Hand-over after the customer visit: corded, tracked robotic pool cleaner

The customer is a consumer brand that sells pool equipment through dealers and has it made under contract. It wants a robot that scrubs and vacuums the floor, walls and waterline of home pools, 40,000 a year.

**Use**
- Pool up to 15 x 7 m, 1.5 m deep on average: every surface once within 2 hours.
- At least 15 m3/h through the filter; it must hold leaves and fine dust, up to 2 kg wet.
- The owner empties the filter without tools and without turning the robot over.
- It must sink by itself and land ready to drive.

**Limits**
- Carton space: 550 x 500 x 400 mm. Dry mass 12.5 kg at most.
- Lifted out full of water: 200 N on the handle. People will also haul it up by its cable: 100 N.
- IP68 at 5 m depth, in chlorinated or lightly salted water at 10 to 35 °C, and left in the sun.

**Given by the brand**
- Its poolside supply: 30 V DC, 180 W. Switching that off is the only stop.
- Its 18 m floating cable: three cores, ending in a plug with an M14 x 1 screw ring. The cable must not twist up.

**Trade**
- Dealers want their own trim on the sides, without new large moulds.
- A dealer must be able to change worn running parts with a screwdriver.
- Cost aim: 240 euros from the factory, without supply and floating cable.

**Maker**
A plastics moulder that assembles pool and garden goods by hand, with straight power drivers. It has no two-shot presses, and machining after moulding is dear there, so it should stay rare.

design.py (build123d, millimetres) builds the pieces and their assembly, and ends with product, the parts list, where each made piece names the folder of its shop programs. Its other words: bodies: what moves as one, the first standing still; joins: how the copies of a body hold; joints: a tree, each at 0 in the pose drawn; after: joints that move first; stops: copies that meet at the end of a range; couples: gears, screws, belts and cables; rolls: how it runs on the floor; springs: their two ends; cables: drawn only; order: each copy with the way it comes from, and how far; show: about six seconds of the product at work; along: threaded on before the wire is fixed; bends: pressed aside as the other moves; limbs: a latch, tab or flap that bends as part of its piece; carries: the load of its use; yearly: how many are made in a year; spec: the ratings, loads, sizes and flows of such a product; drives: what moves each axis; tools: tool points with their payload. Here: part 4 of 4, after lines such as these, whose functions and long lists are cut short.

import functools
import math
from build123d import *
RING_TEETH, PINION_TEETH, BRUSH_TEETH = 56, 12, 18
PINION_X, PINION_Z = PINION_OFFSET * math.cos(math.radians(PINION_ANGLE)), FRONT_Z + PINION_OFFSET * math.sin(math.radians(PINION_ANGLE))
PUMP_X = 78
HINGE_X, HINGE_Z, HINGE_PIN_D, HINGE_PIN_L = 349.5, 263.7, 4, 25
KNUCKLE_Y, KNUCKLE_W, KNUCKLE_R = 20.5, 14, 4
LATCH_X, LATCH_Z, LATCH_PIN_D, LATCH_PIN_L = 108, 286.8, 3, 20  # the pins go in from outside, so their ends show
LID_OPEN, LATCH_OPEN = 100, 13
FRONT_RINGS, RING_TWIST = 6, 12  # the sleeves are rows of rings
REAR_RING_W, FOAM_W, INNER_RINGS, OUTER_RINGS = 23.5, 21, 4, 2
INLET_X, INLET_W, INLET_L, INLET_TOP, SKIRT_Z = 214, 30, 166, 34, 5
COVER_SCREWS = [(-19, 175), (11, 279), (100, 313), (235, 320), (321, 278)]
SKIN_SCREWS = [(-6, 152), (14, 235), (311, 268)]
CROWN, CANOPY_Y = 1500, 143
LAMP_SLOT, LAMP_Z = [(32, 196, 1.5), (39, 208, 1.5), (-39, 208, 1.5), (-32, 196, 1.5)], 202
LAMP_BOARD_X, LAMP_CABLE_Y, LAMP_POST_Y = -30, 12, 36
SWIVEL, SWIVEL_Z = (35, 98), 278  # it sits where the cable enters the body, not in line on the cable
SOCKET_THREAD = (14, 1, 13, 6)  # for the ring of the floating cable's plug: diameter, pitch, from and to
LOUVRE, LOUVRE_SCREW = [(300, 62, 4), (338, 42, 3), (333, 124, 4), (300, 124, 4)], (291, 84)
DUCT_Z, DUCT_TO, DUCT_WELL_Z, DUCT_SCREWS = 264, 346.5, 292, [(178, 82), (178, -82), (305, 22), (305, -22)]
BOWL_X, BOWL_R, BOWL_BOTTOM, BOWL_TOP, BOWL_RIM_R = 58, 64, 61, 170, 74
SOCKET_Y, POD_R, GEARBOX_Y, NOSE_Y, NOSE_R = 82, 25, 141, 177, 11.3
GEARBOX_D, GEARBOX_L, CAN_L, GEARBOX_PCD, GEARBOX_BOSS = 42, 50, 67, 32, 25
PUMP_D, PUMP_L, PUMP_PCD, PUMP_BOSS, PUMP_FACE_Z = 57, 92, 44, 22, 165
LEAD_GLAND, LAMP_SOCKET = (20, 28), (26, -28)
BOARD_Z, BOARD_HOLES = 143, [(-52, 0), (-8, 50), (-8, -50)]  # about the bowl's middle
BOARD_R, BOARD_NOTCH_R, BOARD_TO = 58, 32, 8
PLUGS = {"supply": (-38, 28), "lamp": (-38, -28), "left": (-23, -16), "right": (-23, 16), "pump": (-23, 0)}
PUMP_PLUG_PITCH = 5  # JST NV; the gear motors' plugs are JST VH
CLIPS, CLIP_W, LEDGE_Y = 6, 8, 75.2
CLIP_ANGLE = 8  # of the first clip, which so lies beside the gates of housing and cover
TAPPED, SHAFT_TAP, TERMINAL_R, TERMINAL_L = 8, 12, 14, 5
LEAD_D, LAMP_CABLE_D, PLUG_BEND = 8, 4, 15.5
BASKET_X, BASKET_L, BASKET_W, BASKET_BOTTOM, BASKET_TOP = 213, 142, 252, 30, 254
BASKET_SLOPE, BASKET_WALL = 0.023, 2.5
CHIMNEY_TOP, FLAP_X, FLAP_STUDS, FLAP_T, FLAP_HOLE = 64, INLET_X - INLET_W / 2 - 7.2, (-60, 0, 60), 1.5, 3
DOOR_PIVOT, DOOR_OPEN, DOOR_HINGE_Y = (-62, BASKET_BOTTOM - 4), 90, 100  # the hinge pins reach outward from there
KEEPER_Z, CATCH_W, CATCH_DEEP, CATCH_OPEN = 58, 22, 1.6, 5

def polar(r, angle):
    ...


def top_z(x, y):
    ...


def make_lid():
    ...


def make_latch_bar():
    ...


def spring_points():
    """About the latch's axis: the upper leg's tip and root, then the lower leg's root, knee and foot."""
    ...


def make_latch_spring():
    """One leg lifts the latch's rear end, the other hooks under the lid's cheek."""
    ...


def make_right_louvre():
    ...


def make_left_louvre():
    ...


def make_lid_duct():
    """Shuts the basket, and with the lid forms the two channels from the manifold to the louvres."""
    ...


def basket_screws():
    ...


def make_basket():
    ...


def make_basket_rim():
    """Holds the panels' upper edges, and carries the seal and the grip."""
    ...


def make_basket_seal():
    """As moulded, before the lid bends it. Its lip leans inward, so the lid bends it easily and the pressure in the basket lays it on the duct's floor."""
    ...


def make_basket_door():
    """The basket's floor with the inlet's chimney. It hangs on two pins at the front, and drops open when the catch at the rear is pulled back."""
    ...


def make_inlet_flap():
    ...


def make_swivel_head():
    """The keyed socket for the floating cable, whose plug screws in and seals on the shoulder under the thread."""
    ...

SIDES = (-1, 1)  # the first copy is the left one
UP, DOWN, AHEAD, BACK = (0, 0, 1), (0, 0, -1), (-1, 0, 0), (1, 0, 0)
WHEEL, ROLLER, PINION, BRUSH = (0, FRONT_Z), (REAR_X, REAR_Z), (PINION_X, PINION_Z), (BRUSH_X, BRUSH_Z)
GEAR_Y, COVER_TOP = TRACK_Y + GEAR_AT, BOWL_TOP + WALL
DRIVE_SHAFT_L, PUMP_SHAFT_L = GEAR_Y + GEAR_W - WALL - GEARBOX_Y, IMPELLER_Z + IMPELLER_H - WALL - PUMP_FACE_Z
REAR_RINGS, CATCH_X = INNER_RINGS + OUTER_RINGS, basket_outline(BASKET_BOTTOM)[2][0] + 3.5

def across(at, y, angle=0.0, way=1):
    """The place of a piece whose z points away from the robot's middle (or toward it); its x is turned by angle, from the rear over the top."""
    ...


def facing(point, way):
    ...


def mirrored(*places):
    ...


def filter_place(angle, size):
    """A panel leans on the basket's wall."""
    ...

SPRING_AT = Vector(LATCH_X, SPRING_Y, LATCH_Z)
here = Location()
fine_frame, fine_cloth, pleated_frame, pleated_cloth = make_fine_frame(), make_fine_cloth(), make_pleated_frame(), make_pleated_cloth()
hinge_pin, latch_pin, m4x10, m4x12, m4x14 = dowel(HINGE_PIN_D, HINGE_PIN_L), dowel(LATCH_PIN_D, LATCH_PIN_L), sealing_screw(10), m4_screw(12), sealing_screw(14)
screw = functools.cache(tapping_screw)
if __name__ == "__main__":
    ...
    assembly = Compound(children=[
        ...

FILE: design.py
        Pos(*SWIVEL, SWIVEL_Z) * make_swivel_head(),  # Swivel head
        Pos(BASKET_X, 0, 0) * make_basket(),  # Basket
        Pos(BASKET_X, 0, 0) * make_basket_door(),  # Basket door
        *[Pos(BASKET_X, 0, 0) * across(DOOR_PIVOT, s * DOOR_HINGE_Y) * latch_pin for s in SIDES],  # Door pin
        Pos(BASKET_X, 0, 0) * make_basket_rim(),  # Basket rim
        Pos(BASKET_X, 0, 0) * make_basket_seal(),  # Basket seal
        *[Pos(BASKET_X + x, y, BASKET_TOP + 2.5) * screw(2.9, 9.5) for x, y in basket_screws()],  # Rim screw
        *[filter_place(a, BASKET_L) * fine_frame for a in (0, 180)],  # Fine frame
        *[filter_place(a, BASKET_L) * fine_cloth for a in (0, 180)],  # Fine cloth
        *[filter_place(a, BASKET_W) * pleated_frame for a in (270, 90)],  # Pleated frame
        *[filter_place(a, BASKET_W) * pleated_cloth for a in (270, 90)],  # Pleated cloth
        Pos(FLAP_X, 0, CHIMNEY_TOP) * make_inlet_flap(),  # Inlet flap
        *[Pos(FLAP_X, y, CHIMNEY_TOP + 1.5) * screw(2.9, 9.5) for y in FLAP_STUDS],  # Flap screw
        here * make_lid(),  # Lid
        here * make_lid_duct(),  # Lid duct
        *[facing((*at, DUCT_WELL_Z - 2.5), DOWN) * screw(3.5, 16) for at in DUCT_SCREWS],  # Duct screw
        here * make_left_louvre(),  # Left louvre
        here * make_right_louvre(),  # Right louvre
        *[facing((*at, top_z(*at) - 13.2), DOWN) * screw(2.9, 9.5) for at in mirrored(LOUVRE_SCREW)],  # Louvre screw
        *[across((HINGE_X, HINGE_Z), s * (KNUCKLE_Y - HINGE_PIN_L / 2)) * hinge_pin for s in SIDES],  # Hinge pin
        here * make_latch_bar(),  # Latch bar
        Pos(SPRING_AT) * make_latch_spring(),  # Latch spring
        *[across((LATCH_X, LATCH_Z), s * (CANOPY_Y - 0.5 - LATCH_PIN_L)) * latch_pin for s in SIDES],  # Latch pin
    ])


# ---------------------------------------------------------------- product

BLUE, SLATE, DARK, LIGHT, WHITE, BLACK = (f"#{rgb} plastic" for rgb in ("4a8fe2", "93a7b5", "6d7074", "c9cacc", "f2f2f0", "25272a"))
POM, NYLON, FILLED = "acetal (POM)", "PA6", "PP-GF30"
MADE = {
    ("ASA", DARK): ["Chassis", "Left insert", "Right insert", "Latch bar", "Left louvre", "Right louvre", "Front adapter", "Rear adapter"],
    ("ASA", SLATE): ["Left rail cover", "Right rail cover", "Side cover", "Front wheel cover", "Rear wheel cover"],
    ("PP", SLATE): ["Upper frame"],
    ("ASA", BLUE): ["Left skin", "Right skin", "Handle top", "Handle bottom", "Front panel", "Front strip", "Top panel"],
    ("ASA", LIGHT): ["Left door", "Right door", "Front plug", "Rear plug"],
    ("ASA", BLACK): ["Left guard", "Right guard"],
    (POM, WHITE): ["Drive pinion", "Brush gear", "Rear bushing", "Cover clip"],
    (POM, BLACK): ["Front wheel", "Rear wheel", "Brush support", "Middle support", "Retaining disc"],
    ("HDPE", WHITE): ["Front bushing"],
    ("PVC", DARK): ["Front tube", "Rear tube"],
    ("TPU", "#c9cacc rubber"): ["Track"],
    ("TPE", "#a9abad rubber"): ["Left brush ring", "Right brush ring", "Rear brush ring", "Vacuum strip", "Basket seal", "Drain flap"],
    ("TPE", "black rubber"): ["Manifold flap"],
    ("rubber EPDM", "black rubber"): ["Inlet flap"],
    ("foam", WHITE): ["Foam ring", "Front float", "Bottom float"],
    (FILLED, BLACK): ["Motor housing", "Motor cover", "Drive pod", "Impeller"],
    ("PC", "#4a8fe2 clear plastic"): ["Lid"],
    ("PC", "clear"): ["Lid duct", "Water tube", "Manifold", "Lamp lens", "Lamp back"],
    ("PP", BLACK): ["Basket", "Basket door", "Basket rim", "Fine frame", "Pleated frame"],
    ("fabric", "white fabric"): ["Fine cloth", "Pleated cloth"],
    ("stainless spring steel 301", "stainless steel"): ["Latch spring"],
    ("stainless steel 316", "stainless steel"): ["Roller axle"],
    ("brass C360", "brass"): ["Pump flange"],
    ("FR4", "green"): ["Control board"],
    ("FR4", "white"): ["Lamp board"],
}
STANDARD = {
    "TAPPING 2.9x9.5": ["Board screw", "Manifold screw", "Lamp board screw", "Rim screw", "Flap screw", "Louvre screw"],
    "TAPPING 3.5x9.5": ["Lamp screw"], "TAPPING 3.5x13": ["Support screw", "Pod screw"], "TAPPING 3.5x16": ["Gear screw", "Rail screw", "Duct screw"],
    "TAPPING 4.2x16": ["Rear wheel screw", "Middle screw", "Block screw", "Shelf screw", "Deck screw", "Handle screw"],
    "TAPPING 4.2x19": ["Top screw"], "TAPPING 4.2x25": ["Long front screw"], "TAPPING 4.2x50": ["Stub screw"],
    "ISO7045 M4x12": ["Shaft screw"],  # with a locking patch
    "ISO2338 8x50": ["Brush pin"],
}
GEAR_MOTOR = "planetary gear motor 42 mm, 24 V, 110 rpm, 2.7 N m, 2.8 A, with long stainless shaft"
PUMP_MOTOR = "brushed DC motor 57 mm on two ball bearings, 24 V, 90 W, 2800 rpm, 0.3 N m, 4.8 A, with stainless shaft, hardened and polished at the seals"
SWIVEL_UNIT = "cable swivel with three sprung contacts and keyed, screw-locked socket, 36 V 10 A, IP68, turns under a pull of 300 N"


def copies(name, *numbers):
    return [f"{name}-{n}" for n in numbers]


def first(name, count):
    return copies(name, *range(1, count + 1))


def thread(d, pitch, start, end, at=(0, 0), male=False):
    return {"male": male, "d": d, "pitch": pitch, "from": [*at, start], "to": [*at, end]}


def unit(name, material, finish, grams, *threads):
    return {"bought": name, "material": material, "finish": finish, "grams": grams, **({"threads": list(threads)} if threads else {})}


def put(names, way=None, travel=60, **more):
    return {"put": [names] if isinstance(names, str) else names, **({"from": list(way), "travel": travel} if way else {}), **more}


def group(name, *steps):
    return {"group": name, "steps": list(steps)}


def hinge(name, moves, at, axis=(0, 1, 0), on="chassis", **more):
    return {"name": name, "type": "hinge", "on": on, "moves": moves, "at": list(at), "axis": list(axis), **more}


pieces = {name: {"folder": name.lower().replace(" ", "_"), "material": material, "finish": finish} for (material, finish), names in MADE.items() for name in names}
pieces |= {name: {"bought": size, "material": "stainless steel 316", "finish": "stainless steel"} for size, names in STANDARD.items() for name in names}

pieces |= {
    "Wheel insert": {"bought": "INSERT M4x6"},
    "Hinge pin": unit("pin 4 x 25, knurled at one end", "stainless steel 316", "stainless steel", 2.5),
    **{name: unit("pin 3 x 20, knurled at one end", "stainless steel 316", "stainless steel", 1.1) for name in ("Latch pin", "Door pin")},
    "Bearing outer ring": {"bought": "BEARING 688"}, "Bearing inner ring": {"bought": "BEARING 688"},
    **{name: {"bought": f"ORING {size}", "material": "rubber EPDM"} for name, size in (("Pod O-ring", "50x2.5"), ("Cover O-ring", "126x3.5"), ("Flange O-ring", "25x2"), ("Screw O-ring", "4.5x1"))},
    "Shaft seal": unit("rotary shaft seal 8 x 18 x 7, pressure type for 5 bar, FKM with stainless spring, greased", "rubber FKM", "black rubber", 2.5),
    **{name: unit(f"sealing screw M4 x {length}, washer head with O-ring groove, locking patch", "stainless steel 316", "stainless steel", grams, thread(4, 0.7, 0, -length, male=True))
       for name, length, grams in (("Gearbox screw", 10, 2), ("Pump screw", 14, 2.4))},
    "Gear motor": unit(GEAR_MOTOR, "steel and zinc", "steel", 690, *(thread(4, 0.7, 0, -TAPPED, polar(GEARBOX_PCD / 2, 45 + 90 * k)) for k in range(4))),
    "Drive shaft": unit(GEAR_MOTOR, "stainless steel 316", "stainless steel", 23, thread(4, 0.7, DRIVE_SHAFT_L, DRIVE_SHAFT_L - SHAFT_TAP)),
    "Pump motor": unit(PUMP_MOTOR, "steel and copper", "zinc steel", 1100, *(thread(4, 0.7, 0, -TAPPED, polar(PUMP_PCD / 2, 90 * k)) for k in range(4))),
    "Pump shaft": unit(PUMP_MOTOR, "stainless steel 316", "stainless steel", 23, thread(4, 0.7, PUMP_SHAFT_L, PUMP_SHAFT_L - SHAFT_TAP)),
    "Lead gland": unit("one-piece nylon gland M16 x 1.5 with sealing ring, for 8 mm cable, IP68", NYLON, LIGHT, 6.4, thread(16, 1.5, 0, -8, male=True)),
    "Lamp gland": unit("one-piece nylon gland M12 x 1.5 with sealing ring, for 4 mm cable, IP68", NYLON, LIGHT, 3.8, thread(12, 1.5, 0, -8, male=True)),
    "Large locknut": unit("gland locknut M16 x 1.5, nylon", NYLON, LIGHT, 1.3, thread(16, 1.5, 0, -5)),
    "Small locknut": unit("gland locknut M12 x 1.5, nylon", NYLON, LIGHT, 0.9, thread(12, 1.5, 0, -5)),
    "Lamp socket": unit("circular connector M8 A, 3 pins, panel, front mount, 60 V, 3 A, with sealing ring, IP68", "stainless steel 316", "stainless steel", 6, thread(10, 0.75, 0, -12, male=True), thread(8, 1, 3, -4)),
    "Socket nut": unit("panel nut M10 x 0.75", "stainless steel 316", "stainless steel", 1, thread(10, 0.75, 0, -2.5)),
    "Lamp plug": unit("circular cable plug M8 A, 3 pins, angled, 60 V, 3 A, with stainless ring, IP68", "stainless steel 316 and TPU", BLACK, 6, thread(8, 1, 3, -3.5, male=True)),
    "Swivel base": unit(SWIVEL_UNIT, POM, BLACK, 14, thread(16, 1.5, 0, -12, male=True)),
    "Swivel head": unit(SWIVEL_UNIT, POM, BLACK, 6, thread(*SOCKET_THREAD)),
    "Desiccant": unit("silica gel sachet, 3 g", "paper", "white", 3),
}
pieces["Latch spring"]["flexible"] = True
bodies = {
    "chassis": ["Chassis-1"],
    "impeller": ["Pump shaft-1", "Impeller-1", "Shaft screw-3"],
    "lid": ["Lid-1", "Lid duct-1", "Latch spring-1", "Left louvre-1", "Right louvre-1", *first("Duct screw", 4), *first("Louvre screw", 2)],
    "latch": ["Latch bar-1", *first("Latch pin", 2)],
    "basket": ["Basket-1", "Basket rim-1", "Basket seal-1", *first("Door pin", 2), *first("Rim screw", 4),
               *(c for name in ("Fine frame", "Fine cloth", "Pleated frame", "Pleated cloth") for c in first(name, 2))],
    "door": ["Basket door-1", "Inlet flap-1", *first("Flap screw", 3)],
    "swivel": ["Swivel head-1"],
}
BASKET_OUT = {"latch": LATCH_OPEN, "lid": LID_OPEN, "basket": 320}
joints = [
    hinge("pump", "impeller", (PUMP_X, 0, PUMP_FACE_Z), UP),
    hinge("lid", "lid", (HINGE_X, 0, HINGE_Z), range=[0, LID_OPEN], after={"latch": LATCH_OPEN}, holds_by="hand"),
    hinge("latch", "latch", (LATCH_X, 0, LATCH_Z), on="lid", range=[0, LATCH_OPEN]),
    {"name": "basket", "type": "slide", "on": "chassis", "moves": "basket", "at": [BASKET_X, 0, BASKET_BOTTOM], "axis": list(UP), "range": [0, BASKET_OUT["basket"]], "comes_out": True, "holds_by": "hand", "after": {"latch": LATCH_OPEN, "lid": LID_OPEN}},
    hinge("door", "door", (BASKET_X + DOOR_PIVOT[0], 0, DOOR_PIVOT[1]), on="basket", range=[0, DOOR_OPEN], after={**BASKET_OUT, "door catch": CATCH_OPEN}, holds_by=["Basket door-1", "Basket-1"]),
    hinge("swivel", "swivel", (*SWIVEL, SWIVEL_Z), UP),
]
joins = [
    ["Vacuum strip-1", "Chassis-1", "snap"], ["Drain flap-1", "Chassis-1", "snap"], ["Brush pin-1", "Middle support-1", "press"],
    ["Desiccant-1", "Motor housing-1", "rests"],  # it is taped to the floor
    *([c, "Pump flange-1", "press"] for c in copies("Shaft seal", 3, 4)), ["Water tube-1", "Motor housing-1", "snap"], ["Front panel-1", "Upper frame-1", "snap"], ["Front float-1", "Front panel-1", "press"],
    ["Lamp back-1", "Lamp lens-1", "weld"], ["Handle bottom-1", "Handle top-1", "weld"],
    ["Basket seal-1", "Basket rim-1", "press"], ["Cover O-ring-1", "Motor cover-1", "press"],  # both are stretched on
    *([c, "Motor cover-1", "snap"] for c in first("Cover clip", CLIPS)),
]
couples, drives = [], [{"joint": "pump", "by": ["Pump motor-1", "Pump shaft-1"], "rated": 0.3, "peak": 0.6, "speed": 16800, "brake": False}]
aside, running_gear, skins = [], [], []
for n, s, side in ((1, -1, "left"), (2, 1, "right")):
    out, inward, hand = (0, s, 0), (0, -s, 0), side.title()
    own = lambda *names: [f"{name}-{n}" for name in names]
    of_side = lambda name, count: copies(name, *range((n - 1) * count + 1, n * count + 1))
    front_rings, rear_rings = first(f"{hand} brush ring", FRONT_RINGS), of_side("Rear brush ring", REAR_RINGS)
    rear_rings.insert(INNER_RINGS, f"Foam ring-{n}")
    bodies |= {
        f"{side} pinion": own("Drive shaft", "Bearing inner ring", "Drive pinion", "Shaft screw"),
        f"{side} wheel": own("Front wheel", "Wheel insert", "Front wheel cover"),
        f"{side} brush": own("Front tube", "Front plug", "Front adapter", "Brush gear", "Gear screw") + front_rings,
        f"{side} roller": own("Rear tube", "Rear plug", "Rear adapter", "Rear wheel", "Rear wheel screw", "Rear wheel cover") + rear_rings + first("Roller axle", 2 - n),  # the axle is loose in both halves
    }
    joints += [hinge(f"{side} {name}", f"{side} {body}", (x, s * GEAR_Y, z)) for name, body, (x, z) in (("drive", "pinion", PINION), ("wheel", "wheel", WHEEL), ("brush", "brush", BRUSH), ("roller", "roller", ROLLER))]
    couples += [
        {"follows": f"{side} wheel", "drive": f"{side} drive", "ratio": PINION_TEETH / RING_TEETH, "between": own("Front wheel", "Drive pinion")},
        {"follows": f"{side} brush", "drive": f"{side} wheel", "ratio": RING_TEETH / BRUSH_TEETH, "between": own("Brush gear", "Front wheel")},
        {"follows": f"{side} roller", "drive": f"{side} wheel", "between": own("Rear wheel", "Front wheel"), "belt": f"Track-{n}"},
    ]
    drives.append({"joint": f"{side} drive", "by": own("Gear motor", "Drive shaft"), "rated": 1, "peak": 1.1, "speed": 660, "brake": False})  # the bridge limits the motor's 2.7 N m, to spare the pinion
    joins += [[*own(a, b), how] for a, b, how in (
        ("Front plug", "Front tube", "glue"), ("Front adapter", "Front tube", "glue"), ("Rear plug", "Rear tube", "glue"), ("Rear adapter", "Rear tube", "glue"),
        ("Wheel insert", "Front wheel", "press"),  # set hot
        ("Front wheel cover", "Front wheel", "snap"), ("Rear wheel cover", "Rear wheel", "snap"), ("Shaft seal", "Drive pod", "press"), ("Bearing outer ring", "Drive pod", "press"),
        ("Bearing inner ring", "Drive shaft", "press"), ("Fine cloth", "Fine frame", "overmould"), ("Pleated cloth", "Pleated frame", "overmould"))]
    joins += [[c, f"{end} tube-{n}", "press"] for end, rings in (("Front", front_rings), ("Rear", rear_rings)) for c in rings]  # stretched on
    joins += [[f"Side cover-{n}", "Chassis-1", "snap"], [f"Rear bushing-{n}", "Chassis-1", "snap"], [f"Bottom float-{n}", "Chassis-1", "press"],
              [f"{hand} insert-1", f"{hand} skin-1", "weld"], [f"Manifold flap-{n}", "Manifold-1", "snap"], [f"Hinge pin-{n}", "Upper frame-1", "press"], [f"Latch pin-{n}", "Latch bar-1", "press"],
              [f"Door pin-{n}", "Basket-1", "press"]]
    aside += [
        group(f"{side} pod", put(own("Drive pod")), put(own("Gear motor", "Drive shaft"), inward, 140), put(of_side("Screw O-ring", 4), out), put(of_side("Gearbox screw", 4), out),
              put(own("Bearing outer ring", "Bearing inner ring"), out, 40),  # by a sleeve on both rings, down to the pod's shoulder
              put(own("Shaft seal"), out, 35), put(own("Pod O-ring"), inward, 80)),  # the lip goes over a thimble on the shaft's flat
        group(f"{side} brush", put(own("Front tube")), put(own("Front plug"), inward, 25), *(put(c, out, 145) for c in front_rings), put(own("Front adapter"), out, 25), put(own("Brush support"), out)),
        group(f"{side} roller", put(own("Rear tube")), put(own("Rear plug"), inward, 25), *(put(c, out, 170) for c in rear_rings),
              put(own("Rear adapter"), out, 25), put(own("Rear bushing"), out)),
        group(f"{side} track", put(own("Track")), put(own("Front wheel"), out), put(own("Wheel insert"), out, 20), put(own("Rear wheel"), out)),
        group(f"{side} skin", put(f"{hand} skin-1"), put(f"{hand} insert-1", inward)),
        *(group(f"{kind.lower()} panel {n}", put(own(f"{kind} cloth")), put(own(f"{kind} frame"), way, 20)) for kind, way in (("Fine", (-s, 0, 0)), ("Pleated", out))),
    ]
    running_gear += [
        put(of_side("Support screw", 2), out), put(f"{hand} door-1", UP), put(f"{hand} guard-1", out), put(own("Front bushing"), out), put(own("Drive pinion", "Brush gear"), out), put(own("Shaft screw", "Gear screw"), out),
        put(f"@{side} track", out), put(own("Retaining disc"), out, 20), put(own("Stub screw", "Rear wheel screw"), out, 70), put(own("Front wheel cover", "Rear wheel cover", "Side cover"), out, 80),
    ]
    rail_screws = list(zip(of_side("Rail screw", len(COVER_SCREWS + SKIN_SCREWS)), COVER_SCREWS + SKIN_SCREWS))
    skins += [put(f"@{side} skin", path=[[0, 0, -8], [0, 70 * s, 0]]), put(f"{hand} rail cover-1", out),
              put([c for c, (x, _) in rail_screws if x < 50], path=[[0, -40 * s, 0], [-120, 0, 0]]), put([c for c, (x, _) in rail_screws if x > 50], path=[[0, -30 * s, 0], [0, 0, 90]])]
order = [
    *aside,
    group("pump", put("Pump flange-1"), put("Shaft seal-3", UP, 20), put("Shaft seal-4", UP, 15), put("Flange O-ring-1", UP, 20), put(["Pump motor-1", "Pump shaft-1"], DOWN, 70)),
    group("cover", put("Motor cover-1"), put(["Lead gland-1", "Lamp socket-1"], UP, 20), put(["Large locknut-1", "Socket nut-1"], DOWN, 40), put("@pump", DOWN, 100), put(copies("Screw O-ring", 9, 10, 11, 12), UP),
          put(first("Pump screw", 4), UP, 80), put("Control board-1", DOWN, 110), put(first("Board screw", 3), DOWN, 80), put("Cover O-ring-1", DOWN, 110)),
    group("front brush", put("Middle support-1"), put("Brush pin-1", (0, 1, 0), 45), put("@left brush", (0, -1, 0), 30), put("@right brush", (0, 1, 0), 30)),
    group("rear roller", put("@left roller"), put("Roller axle-1", (0, 1, 0), 200), put("@right roller", (0, 1, 0), 200)),
    group("handle", put("Handle top-1"), put("Handle bottom-1", DOWN, 40)),
    group("body", put("Upper frame-1"), put("@handle", UP), put(first("Handle screw", 4), DOWN, 60), *skins),
    group("lamp", put("Lamp back-1"), put("Lamp gland-1", BACK, 20), put("Small locknut-1", AHEAD, 20), put("Lamp board-1", AHEAD, 20), put(first("Lamp board screw", 2), AHEAD, 20), put("Lamp lens-1", AHEAD, 30)),
    group("front", put("Front panel-1"), put("@lamp", BACK, 70), put(first("Lamp screw", 6), BACK), put("Front float-1", BACK)),
    group("outlet", put("Manifold-1"), put("Manifold flap-1", path=[[0, 10, 0], [0, 0, -40]]), put("Manifold flap-2", path=[[0, -10, 0], [0, 0, -40]])),
    group("top", put("Top panel-1"), put(["Swivel base-1", "Swivel head-1"], UP, 40), put("Large locknut-2", DOWN, 20)),
    group("floor", put("Basket door-1"), put("Inlet flap-1", UP, 20), put(first("Flap screw", 3), UP, 20)),
    group("basket", put("Basket-1"), *(put(f"@{kind} panel {n}", (a * BASKET_SLOPE, b * BASKET_SLOPE, 1), 240) for kind, n, a, b in (("pleated", 1, 0, -1), ("pleated", 2, 0, 1), ("fine", 1, 1, 0), ("fine", 2, -1, 0))),
          put("Basket rim-1", UP, 20), put(first("Rim screw", 4), UP, 20), put("Basket seal-1", UP, 20),
          put("@floor", DOWN, 60), put("Door pin-1", (0, -1, 0), 30), put("Door pin-2", (0, 1, 0), 30)),
    group("lid", put("Lid-1"), put(["Left louvre-1", "Right louvre-1"], DOWN), put(first("Louvre screw", 2), DOWN), put("Lid duct-1", DOWN, 70), put(first("Duct screw", 4), DOWN), put("Latch spring-1", (0, 1, 0), 20)),
    group("hull", put("Chassis-1"), put("@front brush", DOWN, 100), put("Middle screw-1", UP), put(first("Bottom float", 2), UP, 240)),
    put("Motor housing-1"), put("Desiccant-1", UP, 120), put("@left pod", (0, -1, 0), 80), put("@right pod", (0, 1, 0), 80), put(copies("Pod screw", 1, 2), (0, -1, 0), 20), put(copies("Pod screw", 3, 4), (0, 1, 0), 20),
    put("@cover", UP, 120), *(put(f"Cover clip-{k + 1}", (*polar(1, CLIP_ANGLE + 360 * k / CLIPS), 0), 15) for k in range(CLIPS)), put("Impeller-1", UP, 30), put("Shaft screw-3", UP, 20),
    put("@hull", DOWN, 240), put(first("Block screw", 2), DOWN),  # the tested block hangs upside down in its jig, and the hull goes over it
    put("@rear roller", BACK, 100), put(["Vacuum strip-1", "Drain flap-1"], DOWN, 20), *running_gear,
    put("@body", UP, 220), put(first("Deck screw", 2), DOWN, 260), put("Front strip-1", AHEAD), put([*first("Shelf screw", 2), *first("Long front screw", 2)], UP, 240),
    put("@front", path=[[0, 0, 8], [1.5, 0, 11], [-150, 0, 0]]), put("Lamp plug-1", path=[[0, 0, 12], [18, -16, 0], [0, 0, 170]]), put("Water tube-1", UP, 190), put("@outlet", UP, 110), put(first("Manifold screw", 2), UP, 110),
    put("@top", path=[[0, 0, 14], [30, 0, 14], [0, 0, 80]]), put(first("Top screw", 2), UP, 100), put("@basket", UP, 330),
    put("@lid", UP, 100), put("Hinge pin-1", (0, -1, 0), 40), put("Hinge pin-2", (0, 1, 0), 40),
    put("Latch bar-1", UP, 80, turn={"at": [LATCH_X, 0, LATCH_Z], "axis": [0, 1, 0], "angle": LATCH_OPEN}), put("Latch pin-1", (0, -1, 0), 70), put("Latch pin-2", (0, 1, 0), 70),
]


def cable(d, colour, *points):
    """Each point is (x, y, z), or (x, y, z, direction)."""
    return {"d": d, "finish": f"{colour} rubber", "through": [["chassis", list(p[:3]), *map(list, p[3:])] for p in points]}


PLUG_Z = BOARD_Z - 8.4  # where the cores leave the plugs


def plug_pin(plug, offset):
    return BOWL_X + PLUGS[plug][0], PLUGS[plug][1] + offset


def motor_lead(plug, offset, *points):
    """One core from a plug under the board to a motor's terminal."""
    return cable(1.6, "red" if offset > 0 else "black", (*plug_pin(plug, offset), PLUG_Z, DOWN), *points)


def slack(y):
    """A loop under the board, so that the cover lifts far enough to reach the plugs."""
    s, z = math.copysign(1, y), PLUG_Z - 8
    return (29, y, z, AHEAD), (10, y, z - 2, AHEAD), (3, y - 5 * s, z - 5, (0, -s, -0.5)), (10, y - 10 * s, z - 7, BACK), (PINION_X - 8, y - 10 * s, z - 7, BACK)


def round_board(d, colour, start, plug, offset, spread):
    """One core from the cover, round the board's edge, to a plug under it; spread parts it from its neighbours."""
    x, y = plug_pin(plug, 0)
    angle = math.degrees(math.atan2(y, x - BOWL_X)) + spread
    u, v = polar((BOARD_R + BOWL_R) / 2 - 0.5, angle)
    return cable(d, colour, (*start, DOWN), (BOWL_X + u, v, BOARD_Z + 4, DOWN), (BOWL_X + u, v, PLUG_Z - 1, DOWN), ((BOWL_X + u + x + offset) / 2, (v + y) / 2, PLUG_Z - 8, (x + offset - BOWL_X - u, y - v, 0)), (x + offset, y, PLUG_Z, UP))


tail, (socket_x, socket_y), plug_z = GEARBOX_Y - GEARBOX_L - CAN_L - TERMINAL_L, LAMP_SOCKET, COVER_TOP + PLUG_BEND
cables = [
    cable(LEAD_D, "blue", (*SWIVEL, SWIVEL_Z + 1, DOWN), (*SWIVEL, SWIVEL_Z - 14, DOWN), (27.5, 63, 231, (-0.2, -1, 0)), (*LEAD_GLAND, COVER_TOP + 24, DOWN), (*LEAD_GLAND, COVER_TOP - 9, DOWN)),
    *(round_board(d, colour, (LEAD_GLAND[0], LEAD_GLAND[1] - 2.2 * k, COVER_TOP - 8), "supply", -2 - 4 * k, 5 * k) for k, d, colour in ((-1, 2.4, "red"), (0, 2.4, "black"), (1, 1.6, "white"))),
    cable(LAMP_CABLE_D, "black", (LAMP_BOARD_X, LAMP_CABLE_Y, LAMP_Z, BACK), (8, LAMP_CABLE_Y, LAMP_Z, BACK), (24, -6, 209, (0, -1, 0.3)), (4, socket_y, plug_z + 28, AHEAD), (-11, socket_y, plug_z + 14, DOWN),
          (socket_x - 23, socket_y, plug_z, BACK), (socket_x - 13, socket_y, plug_z, BACK)),
    *(round_board(1.2, colour, (socket_x + s, socket_y, COVER_TOP - 11), "lamp", s, 2 * s) for s, colour in ((-1.25, "red"), (1.25, "black"))),
    *(motor_lead("pump", PUMP_PLUG_PITCH / 2 * s, (46, 1.5 * s, 112, DOWN), (46, 3 * s, 82, DOWN), (58, TERMINAL_R * s, 68.5, BACK), (PUMP_X - 2, TERMINAL_R * s, PUMP_FACE_Z - PUMP_L - 4, BACK)) for s in SIDES),
    *(motor_lead(side, 2 * s, *slack(18 * s), (PINION_X, 11 * s, PINION_Z + TERMINAL_R + 5, (0, 0.4 * s, -1)), (PINION_X, tail * s, PINION_Z + TERMINAL_R, (0, s, 0))) for side, s in (("left", -1), ("right", 1))),
    *(motor_lead(side, -2 * s, *slack(14 * s), (PINION_X, 4 * s, PINION_Z + 16, DOWN), (PINION_X, 9 * s, PINION_Z - 4, DOWN), (PINION_X, tail * s, PINION_Z - TERMINAL_R, (0, s, 0))) for side, s in (("left", -1), ("right", 1))),
]

product = {
    "name": "Tracked robotic pool cleaner",
    "yearly": 40000,
    "pieces": pieces,
    "bodies": bodies,
    "joins": joins,
    "joints": joints,
    "couples": couples,
    "stops": [{"joint": "lid", "at": LID_OPEN, "between": ["Lid-1", "Upper frame-1"]}, {"joint": "latch", "at": LATCH_OPEN, "between": ["Latch bar-1", "Lid-1"]},
              {"joint": "door", "at": DOOR_OPEN, "between": ["Basket door-1", "Basket-1"]}],
    "bends": [["Basket seal-1", "Lid duct-1"]],
    "springs": [{"copy": "Latch spring-1", "from": ["lid", list(SPRING_AT + spring_points()[-1])], "to": ["latch", list(SPRING_AT + spring_points()[0])]}],
    "drives": drives,
    "tools": [{"on": "Basket-1", "at": [BASKET_X, 0, 120], "payload_kg": 2}],
    "rolls": {"along": list(AHEAD), "wheels": [["left roller", "Foam ring-1"], ["right roller", "Foam ring-2"]], "driven_by": "left roller"},
    "limbs": [{"name": "inlet flap", "of": "Inlet flap-1", "box": [[6, -INLET_L, -1], [INLET_W + 16, INLET_L, 3]], "at": [FLAP_X + 6, 0, CHIMNEY_TOP + 0.75], "axis": [0, -1, 0], "range": [0, 70]},
              {"name": "door catch", "of": "Basket door-1", "box": [[CATCH_X - 6, -CATCH_W, BASKET_BOTTOM + 1], [CATCH_X + 8, CATCH_W, KEEPER_Z + 20]], "at": [BASKET_X + CATCH_X, 0, BASKET_BOTTOM + 1], "axis": [0, 1, 0],
               "range": [0, CATCH_OPEN], "after": BASKET_OUT}],
    "carries": [{"on": ["Basket door-1"], "newtons": 20}],
    # 30 V, 6 A: from the poolside supply (left out; its button stops everything) by the floating cable, the swivel and the lead (2 x 1.5 and 1 x 0.5 mm2) to J1 and the 8 A fuse F1.
    # 3.3 V, 50 mA: regulator U1, for the controller U2 and the gyroscope with tilt sensor U3. The third core brings commands through R8, and Q3 answers on it.
    # Left and right gear motor, 1 A: bridges U4 and U5, which chop to 24 V and limit at 1.2 A, plugs J2 and J3, two 0.75 mm2 cores each; their shunts report obstacles.
    # Pump motor, 4.7 A of its rated 4.8: switch Q1 with diode D2, chopped to 24 V, plug J4 (10 A), two 0.75 mm2 cores; its shunt and amplifier U6 report a full filter or dry running.
    # Lamp, 20 mA: switch Q2, plug J5, the sealed socket in the cover, two-core cable. There are no brakes or encoders.
    "cables": cables,
    "order": order,
    "show": [
        {"move": {"left drive": -1680, "right drive": -1680, "pump": 3600}, "seconds": 3, "steady": True},
        {"move": {"latch": LATCH_OPEN}, "seconds": 0.4}, {"move": {"lid": LID_OPEN}, "seconds": 1}, {"move": {"basket": 200}, "seconds": 1},
    ],
    "spec": {"grams": 11000, "volts": 30, "watts": 180, "ip": 68, "loads": [{"on": "Handle top-1", "newtons": 200, "way": list(UP), "at": [-14, 0, 331]},  # lifted out, full of water
                                                                            {"on": "Swivel base-1", "newtons": 100, "way": list(UP), "at": [*SWIVEL, SWIVEL_Z]}]},  # hauled up by its cable
}
